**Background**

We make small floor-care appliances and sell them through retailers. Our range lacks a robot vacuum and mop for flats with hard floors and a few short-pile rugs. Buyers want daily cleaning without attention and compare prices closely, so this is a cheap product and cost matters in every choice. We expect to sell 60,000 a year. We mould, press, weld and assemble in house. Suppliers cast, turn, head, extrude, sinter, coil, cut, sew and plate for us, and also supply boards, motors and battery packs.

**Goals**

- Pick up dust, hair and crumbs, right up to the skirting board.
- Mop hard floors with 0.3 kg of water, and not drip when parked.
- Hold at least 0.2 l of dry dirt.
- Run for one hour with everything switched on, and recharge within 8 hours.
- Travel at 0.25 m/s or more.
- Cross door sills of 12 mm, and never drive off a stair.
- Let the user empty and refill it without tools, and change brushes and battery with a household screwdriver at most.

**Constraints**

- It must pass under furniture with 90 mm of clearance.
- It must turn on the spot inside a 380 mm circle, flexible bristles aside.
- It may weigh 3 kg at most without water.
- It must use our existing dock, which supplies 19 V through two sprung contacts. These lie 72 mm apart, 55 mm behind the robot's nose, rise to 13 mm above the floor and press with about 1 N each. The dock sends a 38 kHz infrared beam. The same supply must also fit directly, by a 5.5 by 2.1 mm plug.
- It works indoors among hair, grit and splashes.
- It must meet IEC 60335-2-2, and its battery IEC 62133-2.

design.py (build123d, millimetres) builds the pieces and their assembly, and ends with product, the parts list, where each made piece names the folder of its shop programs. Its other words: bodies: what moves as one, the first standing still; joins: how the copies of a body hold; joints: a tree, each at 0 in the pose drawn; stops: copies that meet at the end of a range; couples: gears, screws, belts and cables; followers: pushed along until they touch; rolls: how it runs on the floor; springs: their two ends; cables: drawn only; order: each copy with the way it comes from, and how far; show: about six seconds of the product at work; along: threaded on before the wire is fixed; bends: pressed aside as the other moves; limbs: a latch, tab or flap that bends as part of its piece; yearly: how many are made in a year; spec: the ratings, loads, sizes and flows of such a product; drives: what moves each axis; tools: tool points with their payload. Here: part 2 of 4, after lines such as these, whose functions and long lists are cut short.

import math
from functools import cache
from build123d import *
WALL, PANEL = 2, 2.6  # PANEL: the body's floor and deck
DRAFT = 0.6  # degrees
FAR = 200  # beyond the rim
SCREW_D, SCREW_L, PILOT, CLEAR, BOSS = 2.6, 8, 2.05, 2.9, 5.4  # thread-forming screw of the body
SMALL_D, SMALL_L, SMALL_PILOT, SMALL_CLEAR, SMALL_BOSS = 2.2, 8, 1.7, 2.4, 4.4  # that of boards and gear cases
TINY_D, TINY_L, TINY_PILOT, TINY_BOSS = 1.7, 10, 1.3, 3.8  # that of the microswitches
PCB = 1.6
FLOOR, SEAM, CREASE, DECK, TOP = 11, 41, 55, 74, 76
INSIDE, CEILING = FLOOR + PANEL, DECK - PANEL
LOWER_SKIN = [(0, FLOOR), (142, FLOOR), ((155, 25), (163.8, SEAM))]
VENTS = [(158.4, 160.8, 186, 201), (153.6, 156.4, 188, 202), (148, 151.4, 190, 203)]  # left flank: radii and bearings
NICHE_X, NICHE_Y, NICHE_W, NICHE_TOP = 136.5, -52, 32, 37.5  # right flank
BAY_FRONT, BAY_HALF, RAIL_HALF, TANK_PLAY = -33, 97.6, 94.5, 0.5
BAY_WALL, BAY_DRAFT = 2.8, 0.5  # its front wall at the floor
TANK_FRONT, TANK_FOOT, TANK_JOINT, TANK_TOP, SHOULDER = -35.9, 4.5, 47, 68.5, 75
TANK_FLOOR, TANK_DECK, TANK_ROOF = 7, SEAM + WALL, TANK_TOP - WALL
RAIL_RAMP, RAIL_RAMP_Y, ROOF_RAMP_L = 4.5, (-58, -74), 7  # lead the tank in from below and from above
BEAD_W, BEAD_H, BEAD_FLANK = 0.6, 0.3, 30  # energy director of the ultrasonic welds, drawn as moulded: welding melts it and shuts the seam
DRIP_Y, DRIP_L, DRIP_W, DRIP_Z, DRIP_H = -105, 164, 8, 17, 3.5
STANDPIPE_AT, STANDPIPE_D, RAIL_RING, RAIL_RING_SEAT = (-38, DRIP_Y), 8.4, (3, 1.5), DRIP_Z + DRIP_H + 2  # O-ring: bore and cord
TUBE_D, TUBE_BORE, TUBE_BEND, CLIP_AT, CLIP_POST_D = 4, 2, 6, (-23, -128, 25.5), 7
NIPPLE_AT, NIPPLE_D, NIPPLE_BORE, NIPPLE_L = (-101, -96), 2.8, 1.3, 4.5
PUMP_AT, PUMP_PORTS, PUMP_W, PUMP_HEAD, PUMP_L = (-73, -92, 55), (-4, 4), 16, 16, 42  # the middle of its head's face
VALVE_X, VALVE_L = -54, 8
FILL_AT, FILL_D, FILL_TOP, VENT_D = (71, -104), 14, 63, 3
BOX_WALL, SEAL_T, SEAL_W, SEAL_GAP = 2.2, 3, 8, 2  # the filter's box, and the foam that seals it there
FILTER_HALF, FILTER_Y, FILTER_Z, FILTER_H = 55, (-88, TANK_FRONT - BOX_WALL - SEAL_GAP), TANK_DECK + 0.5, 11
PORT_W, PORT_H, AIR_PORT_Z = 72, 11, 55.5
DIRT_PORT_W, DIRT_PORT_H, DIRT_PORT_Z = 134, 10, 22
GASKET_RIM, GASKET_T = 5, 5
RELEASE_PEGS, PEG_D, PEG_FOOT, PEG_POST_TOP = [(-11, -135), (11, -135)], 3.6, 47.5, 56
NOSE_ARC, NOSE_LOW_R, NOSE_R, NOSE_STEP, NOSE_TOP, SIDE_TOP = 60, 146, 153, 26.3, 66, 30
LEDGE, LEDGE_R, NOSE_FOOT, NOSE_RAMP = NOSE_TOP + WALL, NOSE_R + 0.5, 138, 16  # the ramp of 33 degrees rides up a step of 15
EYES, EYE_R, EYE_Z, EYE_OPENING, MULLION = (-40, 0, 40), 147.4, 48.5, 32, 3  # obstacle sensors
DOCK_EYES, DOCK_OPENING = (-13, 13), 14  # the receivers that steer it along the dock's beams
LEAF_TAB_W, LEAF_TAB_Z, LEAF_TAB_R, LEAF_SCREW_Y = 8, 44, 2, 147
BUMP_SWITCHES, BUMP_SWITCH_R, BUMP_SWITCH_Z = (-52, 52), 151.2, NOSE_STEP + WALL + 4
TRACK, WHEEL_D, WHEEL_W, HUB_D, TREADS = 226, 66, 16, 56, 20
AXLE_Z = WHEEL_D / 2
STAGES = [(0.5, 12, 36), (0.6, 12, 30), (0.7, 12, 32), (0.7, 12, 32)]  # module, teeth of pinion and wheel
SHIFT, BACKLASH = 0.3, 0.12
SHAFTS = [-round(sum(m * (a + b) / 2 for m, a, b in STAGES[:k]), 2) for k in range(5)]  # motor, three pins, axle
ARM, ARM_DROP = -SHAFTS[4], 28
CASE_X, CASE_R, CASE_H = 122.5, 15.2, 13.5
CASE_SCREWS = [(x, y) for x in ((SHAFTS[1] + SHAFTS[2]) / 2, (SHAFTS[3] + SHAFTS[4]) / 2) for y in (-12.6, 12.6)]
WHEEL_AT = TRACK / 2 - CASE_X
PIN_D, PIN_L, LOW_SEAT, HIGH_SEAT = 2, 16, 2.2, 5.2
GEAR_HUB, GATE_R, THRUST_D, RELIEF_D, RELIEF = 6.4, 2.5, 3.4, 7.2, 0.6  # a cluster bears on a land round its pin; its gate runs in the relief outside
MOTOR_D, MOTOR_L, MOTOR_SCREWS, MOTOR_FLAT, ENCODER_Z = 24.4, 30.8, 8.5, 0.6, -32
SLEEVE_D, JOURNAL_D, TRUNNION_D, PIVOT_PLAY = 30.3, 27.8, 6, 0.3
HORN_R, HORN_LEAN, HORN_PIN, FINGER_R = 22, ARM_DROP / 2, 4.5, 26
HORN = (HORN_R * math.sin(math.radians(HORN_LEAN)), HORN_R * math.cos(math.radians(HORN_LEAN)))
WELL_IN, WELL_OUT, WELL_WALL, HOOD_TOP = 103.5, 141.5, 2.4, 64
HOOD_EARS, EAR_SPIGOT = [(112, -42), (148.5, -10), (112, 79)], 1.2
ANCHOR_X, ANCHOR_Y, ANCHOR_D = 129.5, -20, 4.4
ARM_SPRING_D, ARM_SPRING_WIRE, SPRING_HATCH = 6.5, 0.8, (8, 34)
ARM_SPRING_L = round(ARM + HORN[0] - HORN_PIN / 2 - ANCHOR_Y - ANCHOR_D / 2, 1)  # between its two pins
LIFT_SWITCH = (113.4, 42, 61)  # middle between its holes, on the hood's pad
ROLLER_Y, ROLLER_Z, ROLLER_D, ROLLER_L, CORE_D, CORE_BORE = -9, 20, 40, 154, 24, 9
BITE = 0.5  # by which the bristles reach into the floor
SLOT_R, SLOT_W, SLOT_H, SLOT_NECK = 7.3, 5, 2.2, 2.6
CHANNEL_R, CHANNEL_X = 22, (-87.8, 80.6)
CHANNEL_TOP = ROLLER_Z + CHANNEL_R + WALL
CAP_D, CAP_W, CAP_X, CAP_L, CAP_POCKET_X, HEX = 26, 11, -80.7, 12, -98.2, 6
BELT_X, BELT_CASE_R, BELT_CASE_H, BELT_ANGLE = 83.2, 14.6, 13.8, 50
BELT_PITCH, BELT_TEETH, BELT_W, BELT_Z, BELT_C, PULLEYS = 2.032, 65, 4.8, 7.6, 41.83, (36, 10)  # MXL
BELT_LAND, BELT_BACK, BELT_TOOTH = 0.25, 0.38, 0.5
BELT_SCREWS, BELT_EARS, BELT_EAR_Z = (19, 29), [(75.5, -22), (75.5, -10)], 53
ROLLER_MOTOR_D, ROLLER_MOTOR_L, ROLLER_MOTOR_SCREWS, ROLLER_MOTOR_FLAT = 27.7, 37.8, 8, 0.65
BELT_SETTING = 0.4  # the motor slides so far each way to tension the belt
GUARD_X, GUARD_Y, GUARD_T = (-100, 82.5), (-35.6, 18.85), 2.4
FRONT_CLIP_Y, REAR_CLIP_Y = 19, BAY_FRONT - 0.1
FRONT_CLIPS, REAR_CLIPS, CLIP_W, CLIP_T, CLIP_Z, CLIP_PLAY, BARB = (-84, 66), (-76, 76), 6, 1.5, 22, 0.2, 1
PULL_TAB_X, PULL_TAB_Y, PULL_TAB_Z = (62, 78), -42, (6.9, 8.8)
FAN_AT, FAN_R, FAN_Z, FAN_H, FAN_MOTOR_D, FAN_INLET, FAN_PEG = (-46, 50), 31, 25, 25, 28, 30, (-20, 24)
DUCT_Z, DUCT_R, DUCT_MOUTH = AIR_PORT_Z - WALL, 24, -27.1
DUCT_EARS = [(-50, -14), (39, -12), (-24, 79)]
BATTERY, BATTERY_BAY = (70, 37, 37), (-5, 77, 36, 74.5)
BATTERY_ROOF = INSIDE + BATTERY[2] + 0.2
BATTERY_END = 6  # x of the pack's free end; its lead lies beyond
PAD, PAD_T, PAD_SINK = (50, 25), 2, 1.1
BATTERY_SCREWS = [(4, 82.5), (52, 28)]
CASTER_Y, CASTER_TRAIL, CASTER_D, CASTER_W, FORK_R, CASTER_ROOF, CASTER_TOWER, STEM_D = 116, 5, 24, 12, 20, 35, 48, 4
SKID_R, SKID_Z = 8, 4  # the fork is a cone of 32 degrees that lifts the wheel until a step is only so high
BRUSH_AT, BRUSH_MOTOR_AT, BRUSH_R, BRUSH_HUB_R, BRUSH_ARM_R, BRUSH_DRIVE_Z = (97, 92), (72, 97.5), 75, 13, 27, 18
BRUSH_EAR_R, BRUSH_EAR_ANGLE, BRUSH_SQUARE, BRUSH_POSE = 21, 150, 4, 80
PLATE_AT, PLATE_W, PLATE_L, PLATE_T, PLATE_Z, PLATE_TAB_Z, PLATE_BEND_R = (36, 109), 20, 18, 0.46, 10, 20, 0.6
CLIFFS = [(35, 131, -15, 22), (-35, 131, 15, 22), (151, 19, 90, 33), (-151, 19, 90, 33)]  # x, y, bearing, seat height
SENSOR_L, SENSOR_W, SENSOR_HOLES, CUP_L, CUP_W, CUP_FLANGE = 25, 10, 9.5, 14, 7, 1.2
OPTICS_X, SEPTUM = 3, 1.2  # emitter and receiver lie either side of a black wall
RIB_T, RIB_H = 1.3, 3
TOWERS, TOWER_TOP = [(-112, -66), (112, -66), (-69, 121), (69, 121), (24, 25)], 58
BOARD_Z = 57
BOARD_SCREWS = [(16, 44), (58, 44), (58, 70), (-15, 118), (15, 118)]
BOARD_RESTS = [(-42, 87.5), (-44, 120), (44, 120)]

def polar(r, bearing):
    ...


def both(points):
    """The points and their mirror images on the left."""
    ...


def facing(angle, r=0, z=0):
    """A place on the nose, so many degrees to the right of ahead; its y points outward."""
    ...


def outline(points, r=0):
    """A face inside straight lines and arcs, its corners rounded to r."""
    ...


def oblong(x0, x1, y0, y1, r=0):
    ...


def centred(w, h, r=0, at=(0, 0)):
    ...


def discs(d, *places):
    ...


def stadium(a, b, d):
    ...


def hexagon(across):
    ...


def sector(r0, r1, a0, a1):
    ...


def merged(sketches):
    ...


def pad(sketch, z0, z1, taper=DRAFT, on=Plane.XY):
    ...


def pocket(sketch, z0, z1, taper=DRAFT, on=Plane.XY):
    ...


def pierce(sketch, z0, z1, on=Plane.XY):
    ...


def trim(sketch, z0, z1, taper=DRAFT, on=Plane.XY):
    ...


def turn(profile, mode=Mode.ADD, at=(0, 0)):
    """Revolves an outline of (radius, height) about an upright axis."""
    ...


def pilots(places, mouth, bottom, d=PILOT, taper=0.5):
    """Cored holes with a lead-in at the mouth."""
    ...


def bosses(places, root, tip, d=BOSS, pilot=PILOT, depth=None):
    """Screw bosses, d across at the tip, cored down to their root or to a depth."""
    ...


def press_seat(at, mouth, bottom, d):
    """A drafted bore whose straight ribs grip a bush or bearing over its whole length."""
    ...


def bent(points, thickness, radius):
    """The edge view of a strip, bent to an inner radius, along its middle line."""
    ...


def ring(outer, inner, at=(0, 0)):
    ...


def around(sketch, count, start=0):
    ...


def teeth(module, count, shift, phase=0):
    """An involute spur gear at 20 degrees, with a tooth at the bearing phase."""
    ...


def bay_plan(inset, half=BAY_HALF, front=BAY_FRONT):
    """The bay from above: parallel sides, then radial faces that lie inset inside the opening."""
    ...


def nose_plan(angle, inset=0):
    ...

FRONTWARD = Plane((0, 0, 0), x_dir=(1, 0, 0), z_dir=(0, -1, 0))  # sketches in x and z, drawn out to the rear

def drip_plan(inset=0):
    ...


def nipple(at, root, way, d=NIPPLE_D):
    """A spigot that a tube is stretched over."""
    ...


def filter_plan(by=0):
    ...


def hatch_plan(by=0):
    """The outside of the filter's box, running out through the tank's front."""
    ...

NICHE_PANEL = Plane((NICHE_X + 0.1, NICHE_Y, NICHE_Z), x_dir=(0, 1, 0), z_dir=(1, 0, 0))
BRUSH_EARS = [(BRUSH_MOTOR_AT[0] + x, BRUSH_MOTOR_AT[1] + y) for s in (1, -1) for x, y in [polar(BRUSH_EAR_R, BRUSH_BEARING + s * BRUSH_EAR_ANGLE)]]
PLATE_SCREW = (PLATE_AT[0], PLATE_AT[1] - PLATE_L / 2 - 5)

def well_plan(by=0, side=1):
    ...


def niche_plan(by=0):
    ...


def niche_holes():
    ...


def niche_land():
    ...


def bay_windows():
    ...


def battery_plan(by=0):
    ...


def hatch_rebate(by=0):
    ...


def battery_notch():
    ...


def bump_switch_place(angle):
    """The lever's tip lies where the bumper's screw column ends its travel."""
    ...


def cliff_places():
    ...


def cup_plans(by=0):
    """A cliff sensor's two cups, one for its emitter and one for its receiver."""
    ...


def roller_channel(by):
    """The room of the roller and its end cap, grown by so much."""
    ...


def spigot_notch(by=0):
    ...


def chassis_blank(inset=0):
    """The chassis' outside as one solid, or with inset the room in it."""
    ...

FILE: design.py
@cache
def lower_skin():
    with BuildPart() as under_nose:
        turn([(NOSE_FOOT - 1, FLOOR), (NOSE_LOW_R, FLOOR), (NOSE_LOW_R, NOSE_RAMP + 0.7)])
        trim(nose_plan(NOSE_ARC - 6), FLOOR, SEAM, 0)
    with BuildPart() as skin:
        turn([*LOWER_SKIN, (163.8, TOP), (0, TOP)])
        add(under_nose.part, mode=Mode.SUBTRACT)
    return skin.part


def floor_ribs():
    lengthwise = [(s * x, y0, y1) for s in (1, -1) for x, y0, y1 in ((16, 86, 101), (63, 80, 118), (80, 80, 108), (104, -76, -36), (124, -66, -36))] + [(-16, 14, 86), (-80, 26, 80), (93, 34, 80)]
    crosswise = [(s * x0, s * x1, y) for s in (1, -1) for x0, x1, y in ((22, 102, 80), (96, 128, -54), (63, 90, 100))] + [(-102, -10, 26), (-102, -66, 53), (-10, 40, 24)]
    return merged([*[oblong(x - RIB_T / 2, x + RIB_T / 2, y0, y1) for x, y0, y1 in lengthwise], *[oblong(x0, x1, y - RIB_T / 2, y + RIB_T / 2) for x0, x1, y in crosswise]])


def make_chassis():
    wells = [well_plan(0, s) for s in (1, -1)]
    with BuildPart() as rim_work:
        pad(bay_plan(-2.3, BAY_HALF + 0.3, BAY_FRONT + 1), FLOOR, SEAM - 0.2)
        pad(merged(well_plan(WELL_WALL, s) for s in (1, -1)), FLOOR, AXLE_Z)
        pad(discs(BOSS + 0.5, *both(HOOD_EARS)), FLOOR, AXLE_Z + EAR_SPIGOT)
        for at, (*_, seat) in zip(cliff_places(), CLIFFS):
            pad(at * (centred(CUP_L + 3.8, CUP_W + 3.8, 2) + stadium((-SENSOR_HOLES, 0), (SENSOR_HOLES, 0), SMALL_BOSS + 0.4)), FLOOR, seat)
        pad(niche_plan(WALL), FLOOR, NICHE_TOP + WALL)
        pad(discs(11.6, *TOWERS), FLOOR, TOWER_TOP)
        add(lower_skin(), mode=Mode.INTERSECT)
    with BuildPart() as rail_ramps:
        top, end = RAIL_RAMP_Y
        pad(outline([(top, SEAM - 0.2), (top, SEAM), (end - 2, SEAM), (end - 2, SEAM - 0.2 - RAIL_RAMP), (end, SEAM - 0.2 - RAIL_RAMP)]), -100, 100, 0, Plane.YZ)
        trim(centred(2 * BAY_HALF + 0.6, FAR), SEAM, SIDE_TOP)
    with BuildPart() as chassis:
        add(chassis_blank())
        add(chassis_blank(WALL), mode=Mode.SUBTRACT)
        add(rim_work.part)
        pad(floor_ribs(), INSIDE, INSIDE + RIB_H, 0)
        # bay, with its front wall and the roller channel
        pocket(bay_plan(0, RAIL_HALF), FLOOR, SEAM + 1, -DRAFT)
        add(rail_ramps.part, mode=Mode.SUBTRACT)
        pad(oblong(-BAY_HALF + 0.6, BAY_HALF - 0.6, BAY_FRONT, BAY_FRONT + BAY_WALL), FLOOR, CEILING - 0.2, BAY_DRAFT)
        add(roller_channel(WALL))
        add(roller_channel(0), mode=Mode.SUBTRACT)
        pierce(bay_windows(), -BAY_FRONT + 1, -BAY_FRONT - 3, FRONTWARD)
        pierce(spigot_notch(), CHANNEL_X[1] - 1, BELT_X + 1, Plane.YZ)
        pierce(oblong(BELT_X - 0.5, BELT_X + BELT_CASE_H + WALL + 0.5, ROLLER_Y - 15, ROLLER_Y + 16), FLOOR, INSIDE)
        pad(merged(centred(CLIP_W + 4, WALL, at=(x, FRONT_CLIP_Y + 1.1)) for x in FRONT_CLIPS), INSIDE, CLIP_Z)
        pierce(merged(oblong(x - CLIP_W / 2 - CLIP_PLAY, x + CLIP_W / 2 + CLIP_PLAY, FRONT_CLIP_Y - 3.2, FRONT_CLIP_Y + 0.1) for x in FRONT_CLIPS), FLOOR, INSIDE)
        # wheel wells with their saddles and spring anchors
        pocket(merged(wells), FLOOR, AXLE_Z, -DRAFT)
        pocket(merged(well_plan(WELL_WALL, s) for s in (1, -1)), AXLE_Z, NOSE_TOP, -DRAFT)
        for s in (1, -1):
            pierce(discs(JOURNAL_D + PIVOT_PLAY, (ARM, AXLE_Z)), s * (WELL_IN - 4), s * (WELL_IN + 1), Plane.YZ)
            pierce(discs(TRUNNION_D + PIVOT_PLAY, (ARM, AXLE_Z)), s * (WELL_OUT - 1), s * (WELL_OUT + 4), Plane.YZ)
        pad(merged(oblong(x - 2.5, x + 2.5, -27, y + 4) for x, y in both([(ANCHOR_X, ANCHOR_Y)])), FLOOR, AXLE_Z)
        pad(merged(oblong(x - 2.2, x + 2.2, -25.2, y + 3.7) for x, y in both([(ANCHOR_X, ANCHOR_Y)])), AXLE_Z, AXLE_Z + HORN[1] - ARM_SPRING_D / 2 - 0.5)
        pad(discs(ANCHOR_D, *both([(ANCHOR_X, ANCHOR_Y)])), AXLE_Z + 15, HOOD_TOP - WALL - 0.5, 0)
        pilots(both(HOOD_EARS), AXLE_Z + EAR_SPIGOT, AXLE_Z - 11)
        # battery pocket
        pad(hatch_rebate(WALL), INSIDE, INSIDE + WALL, 0)
        pad(battery_plan(WALL), INSIDE, BATTERY_ROOF + WALL)
        pad(discs(12.6, *BATTERY_SCREWS), INSIDE, INSIDE + 4.4)
        bosses(BATTERY_SCREWS, INSIDE + 4.4, INSIDE + 12, pilot=1)
        pierce(hatch_rebate(), FLOOR, INSIDE)
        pocket(battery_plan(), INSIDE, BATTERY_ROOF)
        pierce(discs(9.4, *BATTERY_SCREWS), INSIDE, INSIDE + 2.4)
        pilots(BATTERY_SCREWS, INSIDE + 2.4, INSIDE + 12)
        pierce(battery_notch(), BATTERY_ROOF, BATTERY_ROOF + WALL)
        pad(oblong(BATTERY_END - 1.9, BATTERY_END - 0.1, BATTERY_BAY[2] - 0.5, BATTERY_BAY[2] + 5.5), BATTERY_ROOF, INSIDE + 10)
        # caster well
        pad(discs(2 * FORK_R + 7, (0, CASTER_Y)), INSIDE, CASTER_ROOF + WALL)
        pad(discs(STEM_D + 4.4, (0, CASTER_Y)), CASTER_ROOF + WALL, CASTER_TOWER)
        pocket(discs(2 * FORK_R + 3, (0, CASTER_Y)), FLOOR, CASTER_ROOF)
        pilots([(0, CASTER_Y)], CASTER_ROOF, CASTER_TOWER, STEM_D + 0.35)
        # towers for the top shell's screws
        pocket(discs(7.8, *TOWERS), FLOOR, TOWER_TOP - WALL)
        pad(discs(BOSS + 3.4, *TOWERS) - discs(BOSS + 0.6, *TOWERS), TOWER_TOP, TOWER_TOP + 1.2, 0)
        pierce(discs(CLEAR, *TOWERS), TOWER_TOP - WALL, TOWER_TOP)
        # flank openings
        pocket(niche_plan(), FLOOR, NICHE_TOP)
        pierce(niche_holes(), 1, -3, NICHE_PANEL)
        pierce(niche_land(), 0, 1, NICHE_PANEL)
        pierce(merged(sector(*vent) for vent in VENTS), FLOOR, SEAM)
        # cliff sensors, charging plates and side brush drives
        for at, (*_, seat) in zip(cliff_places(), CLIFFS):
            pocket(at * cup_plans(0.15), seat, FLOOR)
            pad(at * centred(SEPTUM, CUP_W - 0.6), seat, seat + CUP_FLANGE, 0)  # the wall between the shafts goes on up to the board
            pilots([tuple((at * Pos(s * SENSOR_HOLES, 0)).position)[:2] for s in (1, -1)], seat, seat - 6.5, SMALL_PILOT)
        pierce(merged(centred(PLATE_W + 0.4, PLATE_L + 0.4, at=at) for at in both([PLATE_AT])), FLOOR, INSIDE)
        bosses(both([PLATE_SCREW]), INSIDE, PLATE_TAB_Z, SMALL_BOSS, SMALL_PILOT, 8)
        pad(discs(16, *both([BRUSH_AT])), INSIDE, BRUSH_DRIVE_Z)
        pocket(discs(12.4, *both([BRUSH_AT])), BRUSH_DRIVE_Z, FLOOR)
        bosses(both(BRUSH_EARS), INSIDE, BRUSH_DRIVE_Z + 3)
        # nose: sensor slots, switch seats and the leaf's boss
        pad(merged(facing(a) * oblong(s * 10.8, s * 14.4, EYE_R - 3.3, 150.6) for a in EYES + DOCK_EYES for s in (1, -1)), NOSE_STEP + WALL, EYE_Z + SENSOR_W + 2)
        pocket(merged(facing(a, EYE_R - PCB / 2) * centred(SENSOR_L + 0.5, PCB + 0.4) for a in EYES + DOCK_EYES), NOSE_TOP, EYE_Z, 0)
        pocket(merged(facing(a, NOSE_R) * centred(17, 7) for a in EYES + DOCK_EYES), NOSE_TOP, LEAF_TAB_Z - 2)
        pocket(merged(bump_switch_place(a) * centred(MICRO_L + 2.4, 12) for a in BUMP_SWITCHES), NOSE_TOP, NOSE_STEP + WALL)
        pad(discs(TINY_BOSS, *bump_switch_holes(1), *bump_switch_holes(-1)), NOSE_STEP + WALL, BUMP_SWITCH_Z)
        pad(discs(MICRO_HOLE - 0.1, *bump_switch_holes(-1)), BUMP_SWITCH_Z, BUMP_SWITCH_Z + 3, 0)
        pilots(bump_switch_holes(1), BUMP_SWITCH_Z, BUMP_SWITCH_Z + MICRO_T - TINY_L - 0.6, TINY_PILOT)
        bosses([(0, LEAF_SCREW_Y)], NOSE_STEP + WALL, LEAF_TAB_Z, SMALL_BOSS, SMALL_PILOT)
        # seats of fan, duct, belt case and main board
        pad(discs(FAN_MOTOR_D + 11, FAN_AT) - discs(FAN_MOTOR_D + 7, FAN_AT), INSIDE, FAN_Z - 4)
        pad(discs(4.4, FAN_PEG), INSIDE, FAN_Z - 1)
        pad(discs(3, FAN_PEG), FAN_Z - 1, FAN_Z + 4)
        bosses(DUCT_EARS[:2], CHANNEL_TOP - 1, DUCT_Z)
        bosses(DUCT_EARS[2:], INSIDE, DUCT_Z, 4.8, depth=14)
        bosses(BELT_EARS, CHANNEL_TOP - 1, BELT_EAR_Z)
        bosses(BOARD_SCREWS[:3], BATTERY_ROOF + WALL, BOARD_Z, SMALL_BOSS, SMALL_PILOT, 5.1)
        bosses(BOARD_SCREWS[3:], CASTER_ROOF + WALL, BOARD_Z, SMALL_BOSS, SMALL_PILOT, 10)
        pad(merged(centred(8, 2.4, at=at) for at in BOARD_RESTS), INSIDE, BOARD_Z)
    return chassis.part


def bump_switch_holes(end):
    """A screw goes through each switch at end 1, and a pin at end -1."""
    return [tuple((bump_switch_place(a) * Pos(end * math.copysign(MICRO_PITCH / 2, a), 0)).position)[:2] for a in BUMP_SWITCHES[::-1]]


def pad_plan():
    return centred(*PAD, 3)


def make_battery_pad():
    with BuildPart() as foam:
        pad(pad_plan(), 0, PAD_T, 0)
    return foam.part


def make_battery_cover():
    with BuildPart() as cover:
        pad(hatch_rebate(-0.25), FLOOR, INSIDE)
        pierce(battery_plan(-0.2), INSIDE - PAD_SINK, INSIDE)
        pad(discs(9, *BATTERY_SCREWS), INSIDE, INSIDE + 2.4)
        pierce(discs(5.8, *BATTERY_SCREWS), FLOOR, FLOOR + 2.6)
        pierce(discs(CLEAR, *BATTERY_SCREWS), FLOOR, INSIDE + 2.4)
    return cover.part


# Wheel modules

def case_plan(by=0):
    return stadium((0, 0), (-ARM, 0), 2 * (CASE_R + by))


def pin_places():
    return [(x, 0) for x in SHAFTS[1:4]]


def horn_plan():
    x, y = HORN
    return outline([(-7, 10), (9, 10), (x + 4.5, y), ((x, y + 4.5), (x - 4.5, y))])


def gate_relief(pin):
    return Pos(*pin_places()[pin]) * ring(RELIEF_D, THRUST_D)


@cache
def make_right_arm_case():
    axle, shoulder = (-ARM, 0), WELL_IN + PIVOT_PLAY - CASE_X
    with BuildPart() as case:
        pad(case_plan(), 0, CASE_H)
        pad(horn_plan(), 0, 3, 0)
        pocket(case_plan(-WALL - 0.1) - discs(SMALL_BOSS + 0.2, *CASE_SCREWS), CASE_H, WALL)
        pilots(CASE_SCREWS, CASE_H, CASE_H - 9, SMALL_PILOT)
        pad(discs(HORN_PIN, HORN), 3, CASE_H + WALL - 0.2)
        # motor sleeve, which is the inboard journal, and the lift switch's finger
        pad(discs(SLEEVE_D), 0, shoulder, 1)
        pad(discs(JOURNAL_D), shoulder, shoulder - 2.9, 1)
        pad(Rot(0, 0, -HORN_LEAN) * oblong(-1.1, 1.1, SLEEVE_D / 2 - 1, FINGER_R + 0.1), 0, shoulder + 0.7)
        pocket(discs(MOTOR_D + 0.55), shoulder - 2.9, 0)
        pierce(discs(6.5) + discs(2.3, (0, MOTOR_SCREWS), (0, -MOTOR_SCREWS)), 0, WALL)
        # seats of gear pins and axle bush
        pad(discs(4.4, *pin_places()[1:]), 0, -0.9, 0)
        pad(discs(4.4, *pin_places()[::2]), WALL, LOW_SEAT, 0)
        pad(discs(5.2, pin_places()[1]), WALL, HIGH_SEAT)
        for pin, seat in enumerate((LOW_SEAT, HIGH_SEAT)):
            pierce(gate_relief(pin), seat - RELIEF, seat)
        pierce(discs(PIN_D - 0.03, *pin_places()), 0, 6)
        pad(discs(13, axle), 0, -4)
        press_seat(axle, WALL, -3, 9)
        pierce(discs(6.5, axle), -4, 0)
    return case.part


def make_left_arm_case():
    with BuildPart() as case:
        add(make_right_arm_case())
        mirror(about=Plane.XZ, mode=Mode.REPLACE)
    return case.part


@cache
def make_right_arm_cover():
    """Its ear carries the far end of the spring's pin and shuts the hook in; its sleeve keeps the pinion in mesh."""
    axle, face, shoulder, mouth = (-ARM, 0), CASE_H + WALL, WELL_OUT - PIVOT_PLAY - CASE_X, PINION_Z[1] + 0.3
    lips = case_plan(-WALL - 0.25) - case_plan(-WALL - 1.3) - oblong(-ARM + 1, -8, -20, 20)
    with BuildPart() as cover:
        pad(case_plan(-0.15) + horn_plan() - discs(HORN_PIN - 0.1, HORN), CASE_H, face, 0)
        pad(discs(6.6), CASE_H, mouth)
        pad(lips, CASE_H, CASE_H - 1.2, 0)
        pad(discs(9.6, (0, 0), axle), face, shoulder)
        pad(discs(TRUNNION_D), shoulder, shoulder + 2.7, 0)
        chamfer(cover.edges().sort_by(Axis.Z)[-1], 0.4)
        pocket(discs(3.8), mouth, shoulder - 2)
        pierce(discs(5), mouth, mouth + RELIEF)  # room for the pinion's gate
        pocket(discs(2.6), shoulder - 2, shoulder + 1.2)
        pilots([axle], CASE_H, CASE_H + 4, 5.94, 0)
        pad(discs(4.6, *pin_places()), face, PIN_L + 1.1, 0)
        pad(discs(4.6, pin_places()[0]), CASE_H, 9)
        pilots(pin_places()[:1], 9, PIN_L + 0.1, PIN_D + 0.16, DRAFT)
        pilots(pin_places()[1:], CASE_H, PIN_L + 0.1, PIN_D + 0.06, 0)
        pierce(gate_relief(2), CASE_H, CASE_H + RELIEF)
        pierce(discs(SMALL_CLEAR, *CASE_SCREWS), CASE_H, face)
    return cover.part


def make_left_arm_cover():
    with BuildPart() as cover:
        add(make_right_arm_cover())
        mirror(about=Plane.XZ, mode=Mode.REPLACE)
    return cover.part


def pinion_teeth(stage):
    module, count, _ = STAGES[stage]
    return teeth(module, count, SHIFT)


def wheel_teeth(stage):
    module, _, count = STAGES[stage]
    return teeth(module, count, -SHIFT, 180 / count)


GEAR_FACES = [((2.4, 5), (5, 8.8)), ((5.4, 8.5), (8.5, 13.3)), ((9, 13), (2.4, 9)), ((2.5, 8.5), None)]  # wheel, pinion
PINION_Z = (2.1, 5.3)


@cache
def make_motor_pinion():
    with BuildPart() as pinion:
        pad(pinion_teeth(0), *PINION_Z, 0)
        pilots([(0, 0)], *PINION_Z, 1.94, 0)
        pad(oblong(MOTOR_FLAT - 0.02, 1.2, -1, 1), PINION_Z[0] + 0.3, PINION_Z[1], 0)  # bears on the shaft's flat
    return pinion.part


def cluster(stage):
    """The wheel of one stage with the pinion of the next, loose on its pin."""
    wheel, pinion = GEAR_FACES[stage]
    with BuildPart() as gear:
        pad(wheel_teeth(stage), *wheel, 0)
        pad(pinion_teeth(stage + 1), *pinion, 0)
        if stage == 2:
            pad(discs(GEAR_HUB), wheel[1], wheel[1] + 0.3, 0)
            pierce(ring(16.6, GEAR_HUB), wheel[1] - 1.6, wheel[1])
        pierce(discs(PIN_D + 0.12), 0, CASE_H)
    return gear.part


@cache
def make_first_gear():
    return cluster(0)


@cache
def make_second_gear():
    return cluster(1)


@cache
def make_third_gear():
    return cluster(2)


GEAR_SEAT, HUB_SEAT, HUB_END, AXLE_END = 5.6, 4.5, -4.3, -12.2


@cache
def make_axle_gear():
    low, high = GEAR_FACES[3][0]
    with BuildPart() as gear:
        pad(wheel_teeth(3), low, high, 0)
        pierce(ring(16.6, 10), low, low + 1.8)
        pierce(ring(16.6, 10), high - 1.8, high)
        pilots([(0, 0)], high, low, GEAR_SEAT - 0.08, 0)
    return gear.part


def axle_profile():
    low, high = GEAR_FACES[3][0]
    hub, journal, gear, collar, tip = HUB_SEAT / 2, 2.47, GEAR_SEAT / 2, 3.2, 1.47
    return [(0, AXLE_END), (hub - 0.3, AXLE_END), (hub, AXLE_END + 0.3), (hub, HUB_END), (journal, HUB_END + 0.5), (journal, low - 0.2), (gear, low + 0.3), (gear, high),
            (collar, high), (collar, CASE_H - 0.2), (tip, CASE_H - 0.2), (tip, CASE_H + 3.4), (tip - 0.3, CASE_H + 3.7), (0, CASE_H + 3.7)]


def make_axle():
    """Knurled under the hub and under the gear."""
    with BuildPart() as axle:
        turn(axle_profile())
    return axle.part


def rim_line():
    """The hub's rim, with the ridge that keys the tyre."""
    r, z, half = HUB_D / 2, WHEEL_AT, WHEEL_W / 2
    return [(r - 0.15, z - half), (r, z - 1.4), (r + 1, z - 1.4), (r + 1, z + 1.4), (r, z + 1.4), (r - 0.15, z + half)]


def make_wheel_hub():
    back, r = WHEEL_AT - WHEEL_W / 2, HUB_D / 2
    with BuildPart() as hub:
        turn([(0, back), *rim_line(), (r - 2, back + WHEEL_W), (r - 2.2, back + WALL), (4.6, back + WALL), (4.45, HUB_END), (0, HUB_END)])
        pad(around(oblong(4, r - 1.5, -0.7, 0.7), 6), back + WALL, WHEEL_AT + 1)
        pilots([(0, 0)], HUB_END, AXLE_END, HUB_SEAT - 0.06, 0)
        pocket(discs(HUB_SEAT - 1), AXLE_END, back + WALL)
    return hub.part


@cache
def make_tyre():
    r, half = WHEEL_D / 2, WHEEL_W / 2
    groove = outline([(r - 1.8, -1.5), (r + 1, -2.1), (r + 1, 2.1), (r - 1.8, 1.5)])
    with BuildPart() as tyre:
        turn([*rim_line(), (r - 1, WHEEL_AT + half), (r - 0.15, WHEEL_AT + half - 1), (r, WHEEL_AT), (r - 0.15, WHEEL_AT - half + 1), (r - 1, WHEEL_AT - half)])
        pocket(around(groove, TREADS), WHEEL_AT + half, WHEEL_AT + 0.4, 1)
        pocket(around(groove, TREADS, 180 / TREADS), WHEEL_AT - half, WHEEL_AT - 0.4, 1)
    return tyre.part

def lift_switch_screw():
    return LIFT_SWITCH[0] + MICRO_PITCH / 2, LIFT_SWITCH[1]


def lift_wire_hole():
    return LIFT_SWITCH[0], LIFT_SWITCH[1] - 11


@cache
def make_right_hood():
    roof, (x, y, seat) = HOOD_TOP - WALL, LIFT_SWITCH
    humps = []
    for by in (WALL, 0):
        with BuildPart() as hump:
            pad(discs(WHEEL_D + 4.6 + 2 * by, (0, AXLE_Z)), WELL_IN - 5, CASE_X + 5, 0, Plane.YZ)
            trim(oblong(WELL_IN + 0.6 - by, CASE_X + by, -40, 40), roof - 2 + by, TOP)
        humps.append(hump.part)
    with BuildPart() as hood:
        pad(well_plan(WELL_WALL - 0.2), AXLE_Z, HOOD_TOP)
        chamfer(hood.faces().sort_by(Axis.Z)[-1].edges(), 1)
        add(humps[0])
        pad(merged(stadium(ear, root, 10) for ear, root in zip(HOOD_EARS, [(112, -30), (135, -10), (112, 66)])), AXLE_Z, AXLE_Z + EAR_SPIGOT + WALL)
        pocket(well_plan(), AXLE_Z, roof)
        add(humps[1], mode=Mode.SUBTRACT)
        pierce(discs(BOSS + 0.35, *HOOD_EARS), AXLE_Z, AXLE_Z + EAR_SPIGOT)
        pierce(discs(CLEAR, *HOOD_EARS), AXLE_Z, AXLE_Z + 4)
        pierce(discs(JOURNAL_D + PIVOT_PLAY, (ARM, AXLE_Z)), WELL_IN - 4, WELL_IN + 1, Plane.YZ)
        pierce(discs(TRUNNION_D + PIVOT_PLAY, (ARM, AXLE_Z)), WELL_OUT - 1, WELL_OUT + 4, Plane.YZ)
        # the arm's two stops, and the lift switch's seat
        pad(oblong(133.8, 136.2, -4, 10), roof, AXLE_Z + CASE_R - 0.12)
        pad(oblong(CASE_X + 0.3, CASE_X + 2.7, 34, ARM - HORN[0] - 4.5 + 0.08), roof, AXLE_Z + HORN[1] - 2.5)
        pad(centred(MICRO_L, 5, at=(x, y + 1)), roof, seat, 0)
        pad(discs(MICRO_HOLE - 0.1, (x - MICRO_PITCH / 2, y)), seat, seat - 3, 0)
        pad(discs(TINY_BOSS, lift_switch_screw()), HOOD_TOP, HOOD_TOP + 3)
        pilots([lift_switch_screw()], seat, seat - MICRO_T + TINY_L + 0.6, TINY_PILOT)
        pierce(centred(8, 10, 2, lift_wire_hole()), roof, HOOD_TOP)
        # through this hatch the spring is drawn onto its anchor, once the hood is screwed down
        pierce(centred(*SPRING_HATCH, 2, (ANCHOR_X, ANCHOR_Y - 4 + SPRING_HATCH[1] / 2)), roof, HOOD_TOP)
    return hood.part


def make_left_hood():
    with BuildPart() as hood:
        add(make_right_hood())
        mirror(about=Plane.YZ, mode=Mode.REPLACE)
    return hood.part


def coil(outer, wire, length):
    with BuildPart() as spring:
        pad(ring(outer, outer - 2 * wire), 0, length, 0)
    return spring.part


def make_arm_spring():
    """One is put on the arm's pin before the cover shuts it in."""
    return coil(ARM_SPRING_D, ARM_SPRING_WIRE, ARM_SPRING_L)


RELEASE_SPRING = (5.6, 0.45, TOP - WALL - PEG_POST_TOP)


def make_release_spring():
    return coil(*RELEASE_SPRING)


# Roller and belt drive; z runs along the roller

def slot_plan(play=0):
    """A T-slot of the core, or with play the foot that slides in it."""
    foot, neck, low, high = SLOT_W / 2 - play, SLOT_NECK / 2 - play, SLOT_R + play, SLOT_R + SLOT_H - play
    return [(CORE_D / 2 + 0.5, neck), (high, neck), (high, foot), (low, foot), (low, -foot), (high, -foot), (high, -neck), (CORE_D / 2 + 0.5, -neck)]


def core_plan():
    return discs(CORE_D) - around(outline(slot_plan()), 4) - centred(CORE_BORE, CORE_BORE)


def make_roller_core():
    with BuildPart() as core:
        pad(core_plan(), -ROLLER_L / 2, ROLLER_L / 2, 0)
    return core.part


def blade_plan():
    return [*slot_plan(0.1), (ROLLER_D / 2 + BITE - 0.2, -0.5), (ROLLER_D / 2 + BITE - 0.2, 0.5)]


STRIP_L = ROLLER_L - 0.4


def make_roller_blade():
    with BuildPart() as blade:
        pad(outline(blade_plan()), -STRIP_L / 2, STRIP_L / 2, 0)
    return blade.part


def make_bristle_strip():
    with BuildPart() as strip:
        pad(outline(slot_plan(0.1)), -STRIP_L / 2, STRIP_L / 2, 0)
        with Locations(Plane.YZ.offset(CORE_D / 2)), GridLocations(0, 5, 1, 30):
            Cone(1, 1.7, (ROLLER_D - CORE_D) / 2 + BITE, align=(Align.CENTER, Align.CENTER, Align.MIN))
    return strip.part


PLUG_FLANGE, PLUG_FACE, FELT_T = 28, ROLLER_L / 2 + WALL, 1.5


def roller_plug(end):
    """Flange and square shank, at the end of the core that end points to."""
    with BuildPart() as plug:
        pad(discs(PLUG_FLANGE), end * ROLLER_L / 2, end * PLUG_FACE, 0)
        pad(centred(CORE_BORE - 0.05, CORE_BORE - 0.05, 0.8), end * ROLLER_L / 2, end * (ROLLER_L / 2 - 8))
        chamfer(plug.faces().sort_by(Axis.Z)[0 if end > 0 else -1].edges(), 0.4)
    return plug.part


def make_drive_plug():
    with BuildPart() as plug:
        add(roller_plug(1))
        pad(discs(8.4), PLUG_FACE, BELT_X)
        pad(hexagon(HEX - 0.1), BELT_X, BELT_X + 4.8)
        turn([(HEX / 2 - 1, BELT_X + 4.8), (HEX, BELT_X + 4.8), (HEX, BELT_X + 0.8)], Mode.SUBTRACT)  # leads it into the pulley
        pocket(discs(5), ROLLER_L / 2 - 8, BELT_X - 2)
        pocket(discs(2.6), BELT_X - 2, BELT_X + 2.6)
    return plug.part


ROLLER_PIN_END, ROLLER_PIN_L = CAP_X - 9.3, 18
CAP_RING, CAP_GROOVE = (2.4, 0.5), (CAP_X - 7.7, CAP_X - 6.9)


def roller_pin_profile():
    low, high = ROLLER_PIN_END, ROLLER_PIN_END + ROLLER_PIN_L
    return [(0, low), (1.2, low), (1.485, low + 0.3), (1.485, high - 0.3), (1.2, high), (0, high)]


def make_roller_pin():
    """Knurled in the idle plug. The O-ring in its groove stands 0.2 proud: it keeps the end cap on, and lets it go to a pull."""
    with BuildPart() as pin:
        turn(roller_pin_profile())
        pierce(ring(4, CAP_RING[0]), *CAP_GROOVE)
    return pin.part


def make_idle_plug():
    with BuildPart() as plug:
        add(roller_plug(-1))
        pilots([(0, 0)], -PLUG_FACE, ROLLER_PIN_END + ROLLER_PIN_L, 2.93, 0)
    return plug.part


def felt_plan():
    return ring(22, 8.6)


def make_felt_ring():
    with BuildPart() as felt:
        pad(felt_plan(), 0, FELT_T, 0)
    return felt.part


def make_end_cap():
    with BuildPart() as cap:
        pad(discs(CAP_D), CAP_X, CAP_X - 1.6, 0)
        pad(centred(CAP_W, CAP_W, 3), CAP_X - 1.6, CAP_X - CAP_L)
        pilots([(0, 0)], CAP_X, CAP_X - 6, 5.94, 0)
        pierce(discs(4), CAP_X - 6, CAP_X - CAP_L)
        pocket(centred(CAP_W - 4, CAP_W - 4, 1), CAP_X - CAP_L, CAP_X - 7.6)
    return cap.part


def guard_notches():
    return merged(oblong(x - CLIP_W / 2, x + CLIP_W / 2, BAY_FRONT - 0.24, BAY_FRONT + 1.4) for x in REAR_CLIPS)


def pull_tabs():
    """They reach into the bay, where a finger gets behind them once the tank is out."""
    return merged(oblong(s * PULL_TAB_X[0], s * PULL_TAB_X[1], PULL_TAB_Y, BAY_FRONT - 0.3, 1) for s in (1, -1))


def clip_plan(face):
    """A snap arm seen from the side; its barb points forward from face. A pull of about 13 N rides it over its ramp of 45 degrees."""
    ramp, top = CLIP_Z - 0.1, CLIP_Z + 3.6
    barb = [(face, ramp), (face + BARB, ramp + BARB), (face + BARB, ramp + BARB + 0.4), (face - 0.3, top)]
    return outline([(face - CLIP_T - 0.3, FLOOR - 1), (face - 0.15, FLOOR - 1), *barb, (face - CLIP_T, top)])


LIP_Y, LIP_RIB_H, LIP_H, LIP_T = ROLLER_Y - 21, 3, 8, 1


def make_guard():
    foot, saddle, wall = FLOOR - GUARD_T, ROLLER_Z - CAP_W / 2 - 0.1, ROLLER_Y - CHANNEL_R + 0.1
    with BuildPart() as ribs:  # their land of 1.6 holds the barbs on their ledges until the arms have bent; above it they lead in by 1.3
        pad(merged(oblong(x - 8, x + 8, wall, wall + 1.8) for x in (-45, 45)), FLOOR, FLOOR + 4)
        pierce(outline([(wall, FLOOR + 1.6), (wall + 1.3, FLOOR + 4), (wall, FLOOR + 4)]), *GUARD_X, Plane.YZ)
    with BuildPart() as guard:
        pad(oblong(*GUARD_X, *GUARD_Y, 2), foot, FLOOR, 0)
        chamfer(guard.faces().sort_by(Axis.Z)[0].edges(), 0.8)
        pocket(oblong(-PLUG_FACE - 1.5, PLUG_FACE + 1, ROLLER_Y - 19.2, ROLLER_Y + 19.2, 2), foot, FLOOR)
        pierce(oblong(CAP_X - 2.2, -PLUG_FACE, ROLLER_Y - 11.5, ROLLER_Y + 11.5), foot, FLOOR)
        pad(oblong(-PLUG_FACE, PLUG_FACE, LIP_Y, LIP_Y + 1.6), foot, foot - LIP_RIB_H)
        pad(oblong(CAP_X - 7.5, CAP_X - 5, ROLLER_Y - 5, ROLLER_Y + 5), FLOOR, saddle)
        pad(oblong(CAP_X - CAP_L - 2.2, CAP_X - CAP_L - 0.2, ROLLER_Y - 5, ROLLER_Y + 5), FLOOR, ROLLER_Z)
        add(ribs.part)
        pad(pull_tabs(), *PULL_TAB_Z[::-1])
        pad(pull_tabs() & oblong(*GUARD_X, *GUARD_Y), foot, FLOOR, 0)
        for places, face in ((FRONT_CLIPS, FRONT_CLIP_Y), (REAR_CLIPS, REAR_CLIP_Y)):
            for x in places:
                with BuildPart(mode=Mode.PRIVATE) as clip:
                    pad(clip_plan(face), x - CLIP_W, x + CLIP_W, 0, Plane.YZ)
                    trim(centred(CLIP_W, CLIP_W, at=(x, face)), FLOOR - 1, CLIP_Z + 4)
                add(clip.part)
        pocket(guard_notches(), foot, FLOOR)
    return guard.part


def lip_plan():
    return oblong(-PLUG_FACE, PLUG_FACE, 0, LIP_H)


def make_guard_lip():
    with BuildPart() as lip:
        pad(lip_plan(), 0, LIP_T, 0)
    return lip.part


PULLEY_R = [count * BELT_PITCH / (2 * math.pi) for count in PULLEYS]
BELT_SLANT = math.asin((PULLEY_R[0] - PULLEY_R[1]) / BELT_C)
BELT_RUN = BELT_C * math.cos(BELT_SLANT)
ROLLER_RATIO = PULLEYS[0] / PULLEYS[1]


def belt_point(s, out):
    """The point s along the loop and out from the pitch line; the roller's pulley is at the origin, the motor's on x."""
    (big, small), a = PULLEY_R, BELT_SLANT
    wrap = small * (math.pi - 2 * a)
    if s < BELT_RUN:
        return (big + out) * math.sin(a) + s * math.cos(a), (big + out) * math.cos(a) - s * math.sin(a)
    if s < BELT_RUN + wrap:
        x, y = polar(small + out, math.degrees(math.pi / 2 - a - (s - BELT_RUN) / small))
        return BELT_C + x, y
    if s < 2 * BELT_RUN + wrap:
        s -= BELT_RUN + wrap
        return BELT_C + (small + out) * math.sin(a) - s * math.cos(a), -(small + out) * math.cos(a) - s * math.sin(a)
    return polar(big + out, math.degrees(a - math.pi / 2 - (s - 2 * BELT_RUN - wrap) / big))


def make_belt():
    tooth = [(-0.55, -BELT_LAND), (-0.36, -BELT_LAND - BELT_TOOTH), (0.36, -BELT_LAND - BELT_TOOTH), (0.55, -BELT_LAND)]
    inside = [belt_point((k + 0.5) * BELT_PITCH + u, out) for k in range(BELT_TEETH) for u, out in tooth]
    (x0, y0), (x1, y1) = belt_point(0, BELT_BACK), belt_point(BELT_RUN, BELT_BACK)
    back = [(x0, y0), (x1, y1), ((BELT_C + PULLEY_R[1] + BELT_BACK, 0), (x1, -y1)), (x0, -y0), ((-PULLEY_R[0] - BELT_BACK, 0), (x0, y0))]
    with BuildPart() as belt:
        pad(outline(back) - outline(inside), BELT_Z, BELT_Z + BELT_W, 0)
    return belt.part


def pulley_teeth(which):
    """Grooves that lie where the belt's teeth do."""
    r, count = PULLEY_R[which] - BELT_LAND, PULLEYS[which]
    s = (BELT_TEETH - 0.5) * BELT_PITCH if which == 0 else (math.ceil(BELT_RUN / BELT_PITCH) + 0.5) * BELT_PITCH
    x, y = belt_point(s, 0)
    groove = outline([(r - BELT_TOOTH - 0.1, -0.38), (r + 0.2, -0.68), (r + 0.2, 0.68), (r - BELT_TOOTH - 0.1, 0.38)])
    return discs(2 * r) - around(groove, count, math.degrees(math.atan2(y, x - which * BELT_C)))


BEARING_Z, BEARING_D, BEARING_BORE, BEARING_W, PULLEY_FLANGE = 1, 19, 10, 5, 12.2


def make_roller_pulley():
    seat, top = BEARING_Z + BEARING_W, BELT_Z + BELT_W + 0.7
    with BuildPart() as pulley:
        hub = BEARING_BORE / 2 + 0.02
        turn([(0, 0.3), (hub - 0.4, 0.3), (hub, 0.7), (hub, seat), (6, seat), (6, seat + 0.5), (PULLEY_FLANGE, seat + 0.5), (PULLEY_FLANGE, BELT_Z - 0.2), (0, BELT_Z - 0.2)])
        pad(pulley_teeth(0), BELT_Z - 0.2, top, 0)
        pocket(ring(18, 4), top, seat + 2.6)
        pad(discs(4), top, BELT_CASE_H + WALL - 0.2, 0)
        pocket(hexagon(HEX + 0.25), 0.3, seat)
        turn([(0, 0.3), (HEX / 2 + 1.2, 0.3), (0, HEX / 2 + 1.5)], Mode.SUBTRACT)  # with the plug's cone it catches a hexagon that lies 2.2 off
    return pulley.part


def make_motor_pulley():
    top = BELT_Z + BELT_W + 0.2
    with BuildPart() as pulley:
        pad(pulley_teeth(1), BELT_Z - 2.2, top, 0)
        pad(discs(9), top, top + 0.9, 0)
        pilots([(0, 0)], BELT_Z - 2.2, top + 0.9, 2.24, 0)
        pad(oblong(ROLLER_MOTOR_FLAT - 0.02, 1.3, -1.1, 1.1), BELT_Z - 1.9, top + 0.9, 0)  # bears on the shaft's flat
    return pulley.part


def belt_plan(by=0):
    return stadium((0, 0), polar(BELT_C, BELT_ANGLE), 2 * (BELT_CASE_R + by))


def belt_screws():
    return [polar(s, BELT_ANGLE) for s in BELT_SCREWS]


def roller_motor_screws():
    x, y = polar(BELT_C, BELT_ANGLE)
    return [(x + dx, y + dy) for s in (90, -90) for dx, dy in [polar(ROLLER_MOTOR_SCREWS, BELT_ANGLE + s)]]


def setting_slot(at, d):
    dx, dy = polar(BELT_SETTING, BELT_ANGLE)
    return stadium((at[0] - dx, at[1] - dy), (at[0] + dx, at[1] + dy), d)


def make_belt_case():
    shelf, rear, front = BELT_EAR_Z - ROLLER_Z, BELT_EARS[0][1] - ROLLER_Y - 5, BELT_EARS[1][1] - ROLLER_Y + 6
    with BuildPart() as case:
        pad(belt_plan(), 0, BELT_CASE_H)
        pad(outline([(-10, 0), (rear, 16), (rear, shelf + 2.2), (20, shelf + 2.2)]), 0, WALL)
        pad(oblong(rear, front, shelf - 0.08, shelf + 2.2), 0, -12.5)
        for x, y in BELT_EARS:
            pierce(stadium((x - BELT_X, y - ROLLER_Y), (-20, y - ROLLER_Y), CLEAR), shelf - 1, shelf + 3, Plane((0, 0, 0), x_dir=(0, 0, 1), z_dir=(0, 1, 0)))
        pocket(belt_plan(-WALL + 0.1), BELT_CASE_H, WALL)
        pad(discs(BEARING_D + 3.8), WALL, BEARING_Z + BEARING_W, 1)
        press_seat((0, 0), BEARING_Z + BEARING_W, BEARING_Z, BEARING_D)
        pocket(merged([discs(16.6), setting_slot(polar(BELT_C, BELT_ANGLE), 10.2), *[setting_slot(at, 2.8) for at in roller_motor_screws()]]), WALL, 0)
        bosses(belt_screws(), WALL, BELT_CASE_H, SMALL_BOSS, SMALL_PILOT, 9)
    return case.part


def make_belt_cover():
    with BuildPart() as cover:
        pad(belt_plan(-0.15), BELT_CASE_H, BELT_CASE_H + WALL, 0)
        pad(belt_plan(-WALL - 0.05) - belt_plan(-WALL - 1.05) - discs(27), BELT_CASE_H, BELT_CASE_H - 1, 0)
        pilots([(0, 0)], BELT_CASE_H, BELT_CASE_H + WALL, 4.2, 0)
        pierce(discs(RELIEF_D, polar(BELT_C, BELT_ANGLE)), BELT_CASE_H, BELT_CASE_H + RELIEF)  # room for the motor pulley's gate
        pierce(discs(SMALL_CLEAR, *belt_screws()), BELT_CASE_H, BELT_CASE_H + WALL)
    return cover.part


# Air path

def duct_plan(inset=0):
    half, r = PORT_W / 2 + WALL - inset, DUCT_R - inset
    on_fan = lambda a: (FAN_AT[0] + polar(r, a)[0], FAN_AT[1] + polar(r, a)[1])
    mouth, knee = DUCT_MOUTH - inset, DUCT_MOUTH + 5
    return outline([(-half, mouth), (half, mouth), (half, knee - inset / 2), on_fan(38), (on_fan(120), on_fan(202)), (-half, knee + inset / 4)])


def duct_flange():
    return merged([duct_plan(), *[stadium(ear, toward, 9) for ear, toward in zip(DUCT_EARS, [(-36, -10), (26, -17), FAN_AT])]])


def make_duct_base():
    with BuildPart() as base:
        pad(duct_flange(), DUCT_Z, AIR_PORT_Z, 0)
        pad((duct_plan(WALL + 0.15) - duct_plan(WALL + 1.2)) & oblong(-FAR, FAR, DUCT_MOUTH + 2, FAR), AIR_PORT_Z, AIR_PORT_Z + 1.5, 0)
        pierce(discs(FAN_INLET + 2, FAN_AT) + discs(CLEAR, *DUCT_EARS), DUCT_Z, AIR_PORT_Z)
    return base.part


def make_duct_cover():
    with BuildPart() as cover:
        pad(duct_plan(), AIR_PORT_Z, AIR_PORT_Z + PORT_H + WALL)
        pad(duct_flange(), AIR_PORT_Z, AIR_PORT_Z + WALL, 0)
        pocket(duct_plan(WALL), AIR_PORT_Z, AIR_PORT_Z + PORT_H)
        pierce(discs(CLEAR, *DUCT_EARS), AIR_PORT_Z, AIR_PORT_Z + WALL)
    return cover.part


def port_gasket_plan():
    return centred(PORT_W + 2 * GASKET_RIM, PORT_H + 2 * GASKET_RIM, 3) - centred(PORT_W, PORT_H, 2)


def make_port_gasket():
    with BuildPart() as gasket:
        pad(port_gasket_plan(), 0, GASKET_T, 0)
    return gasket.part


def dirt_gasket_plan():
    return centred(DIRT_PORT_W + 2 * GASKET_RIM, DIRT_PORT_H + 2 * GASKET_RIM, 3) - centred(DIRT_PORT_W, DIRT_PORT_H, 2)


def make_dirt_gasket():
    with BuildPart() as gasket:
        pad(dirt_gasket_plan(), 0, GASKET_T, 0)
    return gasket.part


def fan_gasket_plan():
    return ring(FAN_INLET + 14, FAN_INLET + 2)


def make_fan_gasket():
    with BuildPart() as gasket:
        pad(fan_gasket_plan(), 0, GASKET_T, 0)
    return gasket.part


def make_fan_mount():
    r = FAN_MOTOR_D / 2
    with BuildPart() as mount:
        turn([(r - 4, INSIDE), (r + 3.5, INSIDE), (r + 3.5, FAN_Z), (r, FAN_Z), (r, INSIDE + WALL), (r - 4, INSIDE + WALL)])
    return mount.part


def make_filter_frame():
    with BuildPart() as frame:
        pad(filter_plan(), FILTER_Z, FILTER_Z + FILTER_H)
        pocket(filter_plan(-1.6), FILTER_Z + FILTER_H, FILTER_Z + 1.5)
        pierce(filter_plan(-4.5) - merged(centred(3, FAR, at=(x, 0)) for x in (-18, 18)), FILTER_Z, FILTER_Z + 1.5)
    return frame.part


MESH_T = 0.3


def make_filter_mesh():
    """Keeps hair and grit out of the pleats, and is wiped clean through the door."""
    with BuildPart() as mesh:
        pad(filter_plan(-0.5), FILTER_Z - MESH_T, FILTER_Z, 0)
    return mesh.part


def make_filter_seal():
    """Foam tape round the frame, drawn free; the box squeezes it by a third, and so holds the filter and its lid."""
    with BuildPart() as seal:
        pad(filter_plan(SEAL_T), FILTER_Z, FILTER_Z + SEAL_W, 0)
        pocket(filter_plan(), FILTER_Z, FILTER_Z + SEAL_W)
    return seal.part


def make_pleats():
    half, count, low, high = FILTER_HALF - 2, 24, FILTER_Z + 1.5, FILTER_Z + FILTER_H - 0.5
    folds = [(-half + k * half / count, high - 1 if k % 2 else low) for k in range(2 * count + 1)]
    under = [(x + dx, z) for x, z in folds for dx in ((-0.2, 0.2) if z == low else (0,))]
    with BuildPart() as pleats:
        pad(outline(under + [(x, z + 1) for x, z in folds[::-1]]), -FILTER_Y[1] + 1.8, -FILTER_Y[0] - 1.8, 0, FRONTWARD)
    return pleats.part


def make_filter_lid():
    """It carries the filter, which stays in while the bin is emptied; a fingertip under its front edge lifts both out, and they are replaced as one cassette."""
    with BuildPart() as lid:
        pad(hatch_plan(-0.25) & oblong(-FAR, FAR, -FAR, TANK_FRONT - 0.3), TANK_ROOF, TANK_TOP, 0)
        pad(merged(oblong(s * (FILTER_HALF - 1.7), s * (FILTER_HALF - 0.1), FILTER_Y[0] + 2, FILTER_Y[1] - 2) for s in (1, -1)), TANK_ROOF, FILTER_Z + FILTER_H)
    return lid.part


# Water path

def make_drip_rail():
    top = DRIP_Z + DRIP_H
    with BuildPart() as rail:
        pad(drip_plan(), DRIP_Z + BEAD_H, top)
        pad(drip_plan(0.7 - BEAD_W / 2) - drip_plan(0.7 + BEAD_W / 2), DRIP_Z + BEAD_H, DRIP_Z, BEAD_FLANK)  # energy director
        pierce(drip_plan(1.4), DRIP_Z, top - 1.4)
        pad(discs(2.4, ((DRIP_L - DRIP_W) / 2, DRIP_Y)), top, top + 1.5, 0)
        # spigot with the seat of its O-ring
        pad(discs(5.1, STANDPIPE_AT), top, RAIL_RING_SEAT, 0)
        nipple(STANDPIPE_AT, RAIL_RING_SEAT, 1, RAIL_RING[0] + 0.1)
        pierce(discs(NIPPLE_BORE, STANDPIPE_AT), top - 1.4, RAIL_RING_SEAT + NIPPLE_L)
    return rail.part


def make_fill_plug():
    r = FILL_D / 2
    with BuildPart() as plug:
        turn([(VENT_D / 2, FILL_TOP + 2.5), (r + 4, FILL_TOP + 2.5), (r + 4, FILL_TOP), (r + 0.35, FILL_TOP), (r + 0.35, FILL_TOP - 5), (r - 0.6, FILL_TOP - 6), (r - 2, FILL_TOP - 6), (r - 2, FILL_TOP), (VENT_D / 2, FILL_TOP)])
        pad(centred(14, 2.4, 1, (0, 4)), FILL_TOP + 2.5, TANK_TOP - 0.3, 0)
    return plug.part


def hose(*points):
    with BuildPart() as tube:
        with BuildLine() as way:
            FilletPolyline(*points, radius=TUBE_BEND)
        sweep(Plane(points[0], z_dir=Vector(points[1]) - Vector(points[0])) * ring(TUBE_D, TUBE_BORE), way.wire())
    return tube.part


STRAINER_AT = (-5, CLIP_AT[1], TANK_FLOOR + 5)


def make_suction_tube():
    """Its curl is the slack that lets it be pushed on the nipple while the deck is held 50 above the open tub."""
    _, y, z = CLIP_AT
    curl = [(*NIPPLE_AT, 31), (-117, -101, 34), (-105, -114, 34)]
    return hose((*NIPPLE_AT, SEAM), *curl, (-76, -122, 24.5), (-52, y, 22), (-36, y, z), (STRAINER_AT[0], y, z), STRAINER_AT)


def make_pump_tube():
    x, y, z = PUMP_AT
    return hose((x + PUMP_PORTS[0], y, z), (x + PUMP_PORTS[0], y - 14, z), (*NIPPLE_AT, z), (*NIPPLE_AT, TANK_DECK))


def make_feed_tube():
    x, y, z = PUMP_AT
    return hose((x + PUMP_PORTS[1], y, z), (x + PUMP_PORTS[1], DRIP_Y, z), (VALVE_X - VALVE_L / 2, DRIP_Y, z))


def make_drip_tube():
    z = PUMP_AT[2]
    return hose((VALVE_X + VALVE_L / 2, DRIP_Y, z), (*STANDPIPE_AT, z), (*STANDPIPE_AT, TANK_DECK))


STUD_HEAD = 0.8


def stud_profile():
    return [(0, -5), (0.8, -5), (1.015, -4.6), (1.015, 0), (2.2, 0), (2.2, 0.5), (1.9, STUD_HEAD), (0, STUD_HEAD)]


def make_tank_contact():
    with BuildPart() as stud:
        turn(stud_profile())
    return stud.part


# Caster, side brushes and contacts

CHEEK, FORK_TOP, FORK_KNEE, WHEEL_ROOM_TOP = CASTER_W / 2 + 0.4, CASTER_ROOF - 2, FLOOR + 0.5, CASTER_D + 1


def wheel_room(by=0):
    return centred(2 * (CHEEK + by), CASTER_D + 1.2 + 2 * by, 1 + by, (0, -CASTER_TRAIL))


def make_caster_fork():
    """A dish round the wheel's housing: a sill slides down its cone whichever way it points."""
    brim = FORK_KNEE + 5
    with BuildPart() as hollow:
        turn([(0, SKID_Z + WALL), (SKID_R - 0.6, SKID_Z + WALL), (FORK_R - 1.9, FORK_KNEE + 1.1), (FORK_R - 1.8, brim), (0, brim)])
        pocket(wheel_room(WALL), brim, SKID_Z, -DRAFT)
    with BuildPart() as fork:
        turn([(0, SKID_Z), (SKID_R, SKID_Z), (FORK_R, FORK_KNEE), (FORK_R - 0.1, brim), (0, brim)])
        add(hollow.part, mode=Mode.SUBTRACT)
        pad(wheel_room(WALL) & discs(2 * FORK_R - 0.6), brim, WHEEL_ROOM_TOP + WALL)
        pad(discs(STEM_D + 4.4), WHEEL_ROOM_TOP + WALL, FORK_TOP)
        pocket(wheel_room(), SKID_Z, WHEEL_ROOM_TOP)
        pilots([(0, 0)], FORK_TOP, WHEEL_ROOM_TOP, STEM_D - 0.08, 0)
        pocket(merged(oblong(s * 13, s * 25, -CASTER_TRAIL - 2, -CASTER_TRAIL + 2) for s in (1, -1)), brim, SKID_Z)  # the way in for the pin
        pierce(discs(PIN_D - 0.05, (-CASTER_TRAIL, CASTER_D / 2)), -10, 10, Plane.YZ)
    return fork.part


def make_caster_wheel():
    r, half = CASTER_D / 2, CASTER_W / 2
    with BuildPart() as wheel:
        turn([(1.1, -half), (r - 1.4, -half), ((r, 0), (r - 1.4, half)), (1.1, half)])
        for s in (1, -1):
            pocket(ring(2 * r - 5.6, 5.6), s * half, s, 1)
    return wheel.part


CLIP_GROOVE = (3.2, CASTER_TOWER + 0.15, CASTER_TOWER + 0.8)


def stem_profile():
    r, foot, top = STEM_D / 2, CASTER_D + 1.5, CASTER_TOWER + 3
    return [(0, foot), (r - 0.4, foot), (r, foot + 0.4), (r, FORK_TOP), (3.5, FORK_TOP), (3.5, CASTER_ROOF), (r, CASTER_ROOF), (r, top - 0.4), (r - 0.4, top), (0, top)]


def make_caster_stem():
    """Knurled in the fork."""
    d, low, high = CLIP_GROOVE
    with BuildPart() as stem:
        turn(stem_profile())
        pierce(ring(STEM_D + 1, d), low, high)
    return stem.part


HUB_FOOT, HUB_TOP, SHAFT_END, TUFT_ROOT = 5.4, FLOOR - 0.6, 7.4, (3, 2.4)


def make_brush_hub():
    roof = HUB_TOP - 1.6
    with BuildPart() as hub:
        pad(discs(2 * BRUSH_HUB_R) + around(oblong(0, BRUSH_ARM_R, -3, 3, 1), 3), HUB_TOP, HUB_FOOT, 1)
        pocket(ring(2 * BRUSH_HUB_R - 3.4, 8.4), HUB_FOOT, roof, 1)
        pierce(around(oblong(BRUSH_HUB_R + 1, BRUSH_ARM_R + 1, -TUFT_ROOT[0] / 2 - 0.05, TUFT_ROOT[0] / 2 + 0.05), 3), HUB_FOOT, roof - 0.6)
        pierce(centred(BRUSH_SQUARE + 0.1, BRUSH_SQUARE + 0.1), SHAFT_END, HUB_TOP)
        pierce(discs(2.3), HUB_FOOT, SHAFT_END)
    return hub.part


@cache
def make_tuft():
    width, height = TUFT_ROOT
    z = HUB_TOP - 2.2 - height / 2
    with BuildPart() as tuft:
        pad(oblong(BRUSH_HUB_R + 1, BRUSH_ARM_R + 3, -width / 2, width / 2), z - height / 2, z + height / 2, 0)
        for k in range(-2, 3):
            root, tip = Vector(BRUSH_ARM_R + 1.5, k * 0.5, z + k % 2 * 0.9 - 0.4), Vector(BRUSH_R, k * 2.2, 0.5 + k % 2)
            extrude(Plane(root, z_dir=tip - root) * discs(0.8), amount=(tip - root).length)
    return tuft.part


def plate_path():
    """Middle line of a charging plate, in y and z about its middle: return leg, face, leg and screw tab."""
    half, face, tab = (PLATE_L - PLATE_T) / 2, PLATE_Z + PLATE_T / 2, PLATE_TAB_Z + PLATE_T / 2
    return [(half, INSIDE + 1.5), (half, face), (-half, face), (-half, tab), (-PLATE_L / 2 - 9.5, tab)]


def make_charging_plate():
    with BuildPart() as plate:
        pad(bent(plate_path(), PLATE_T, PLATE_BEND_R), -PLATE_W / 2, PLATE_W / 2, 0, Plane.YZ)
        pierce(discs(SMALL_CLEAR, (0, PLATE_SCREW[1] - PLATE_AT[1])), PLATE_TAB_Z - 1, PLATE_TAB_Z + 1)
    return plate.part
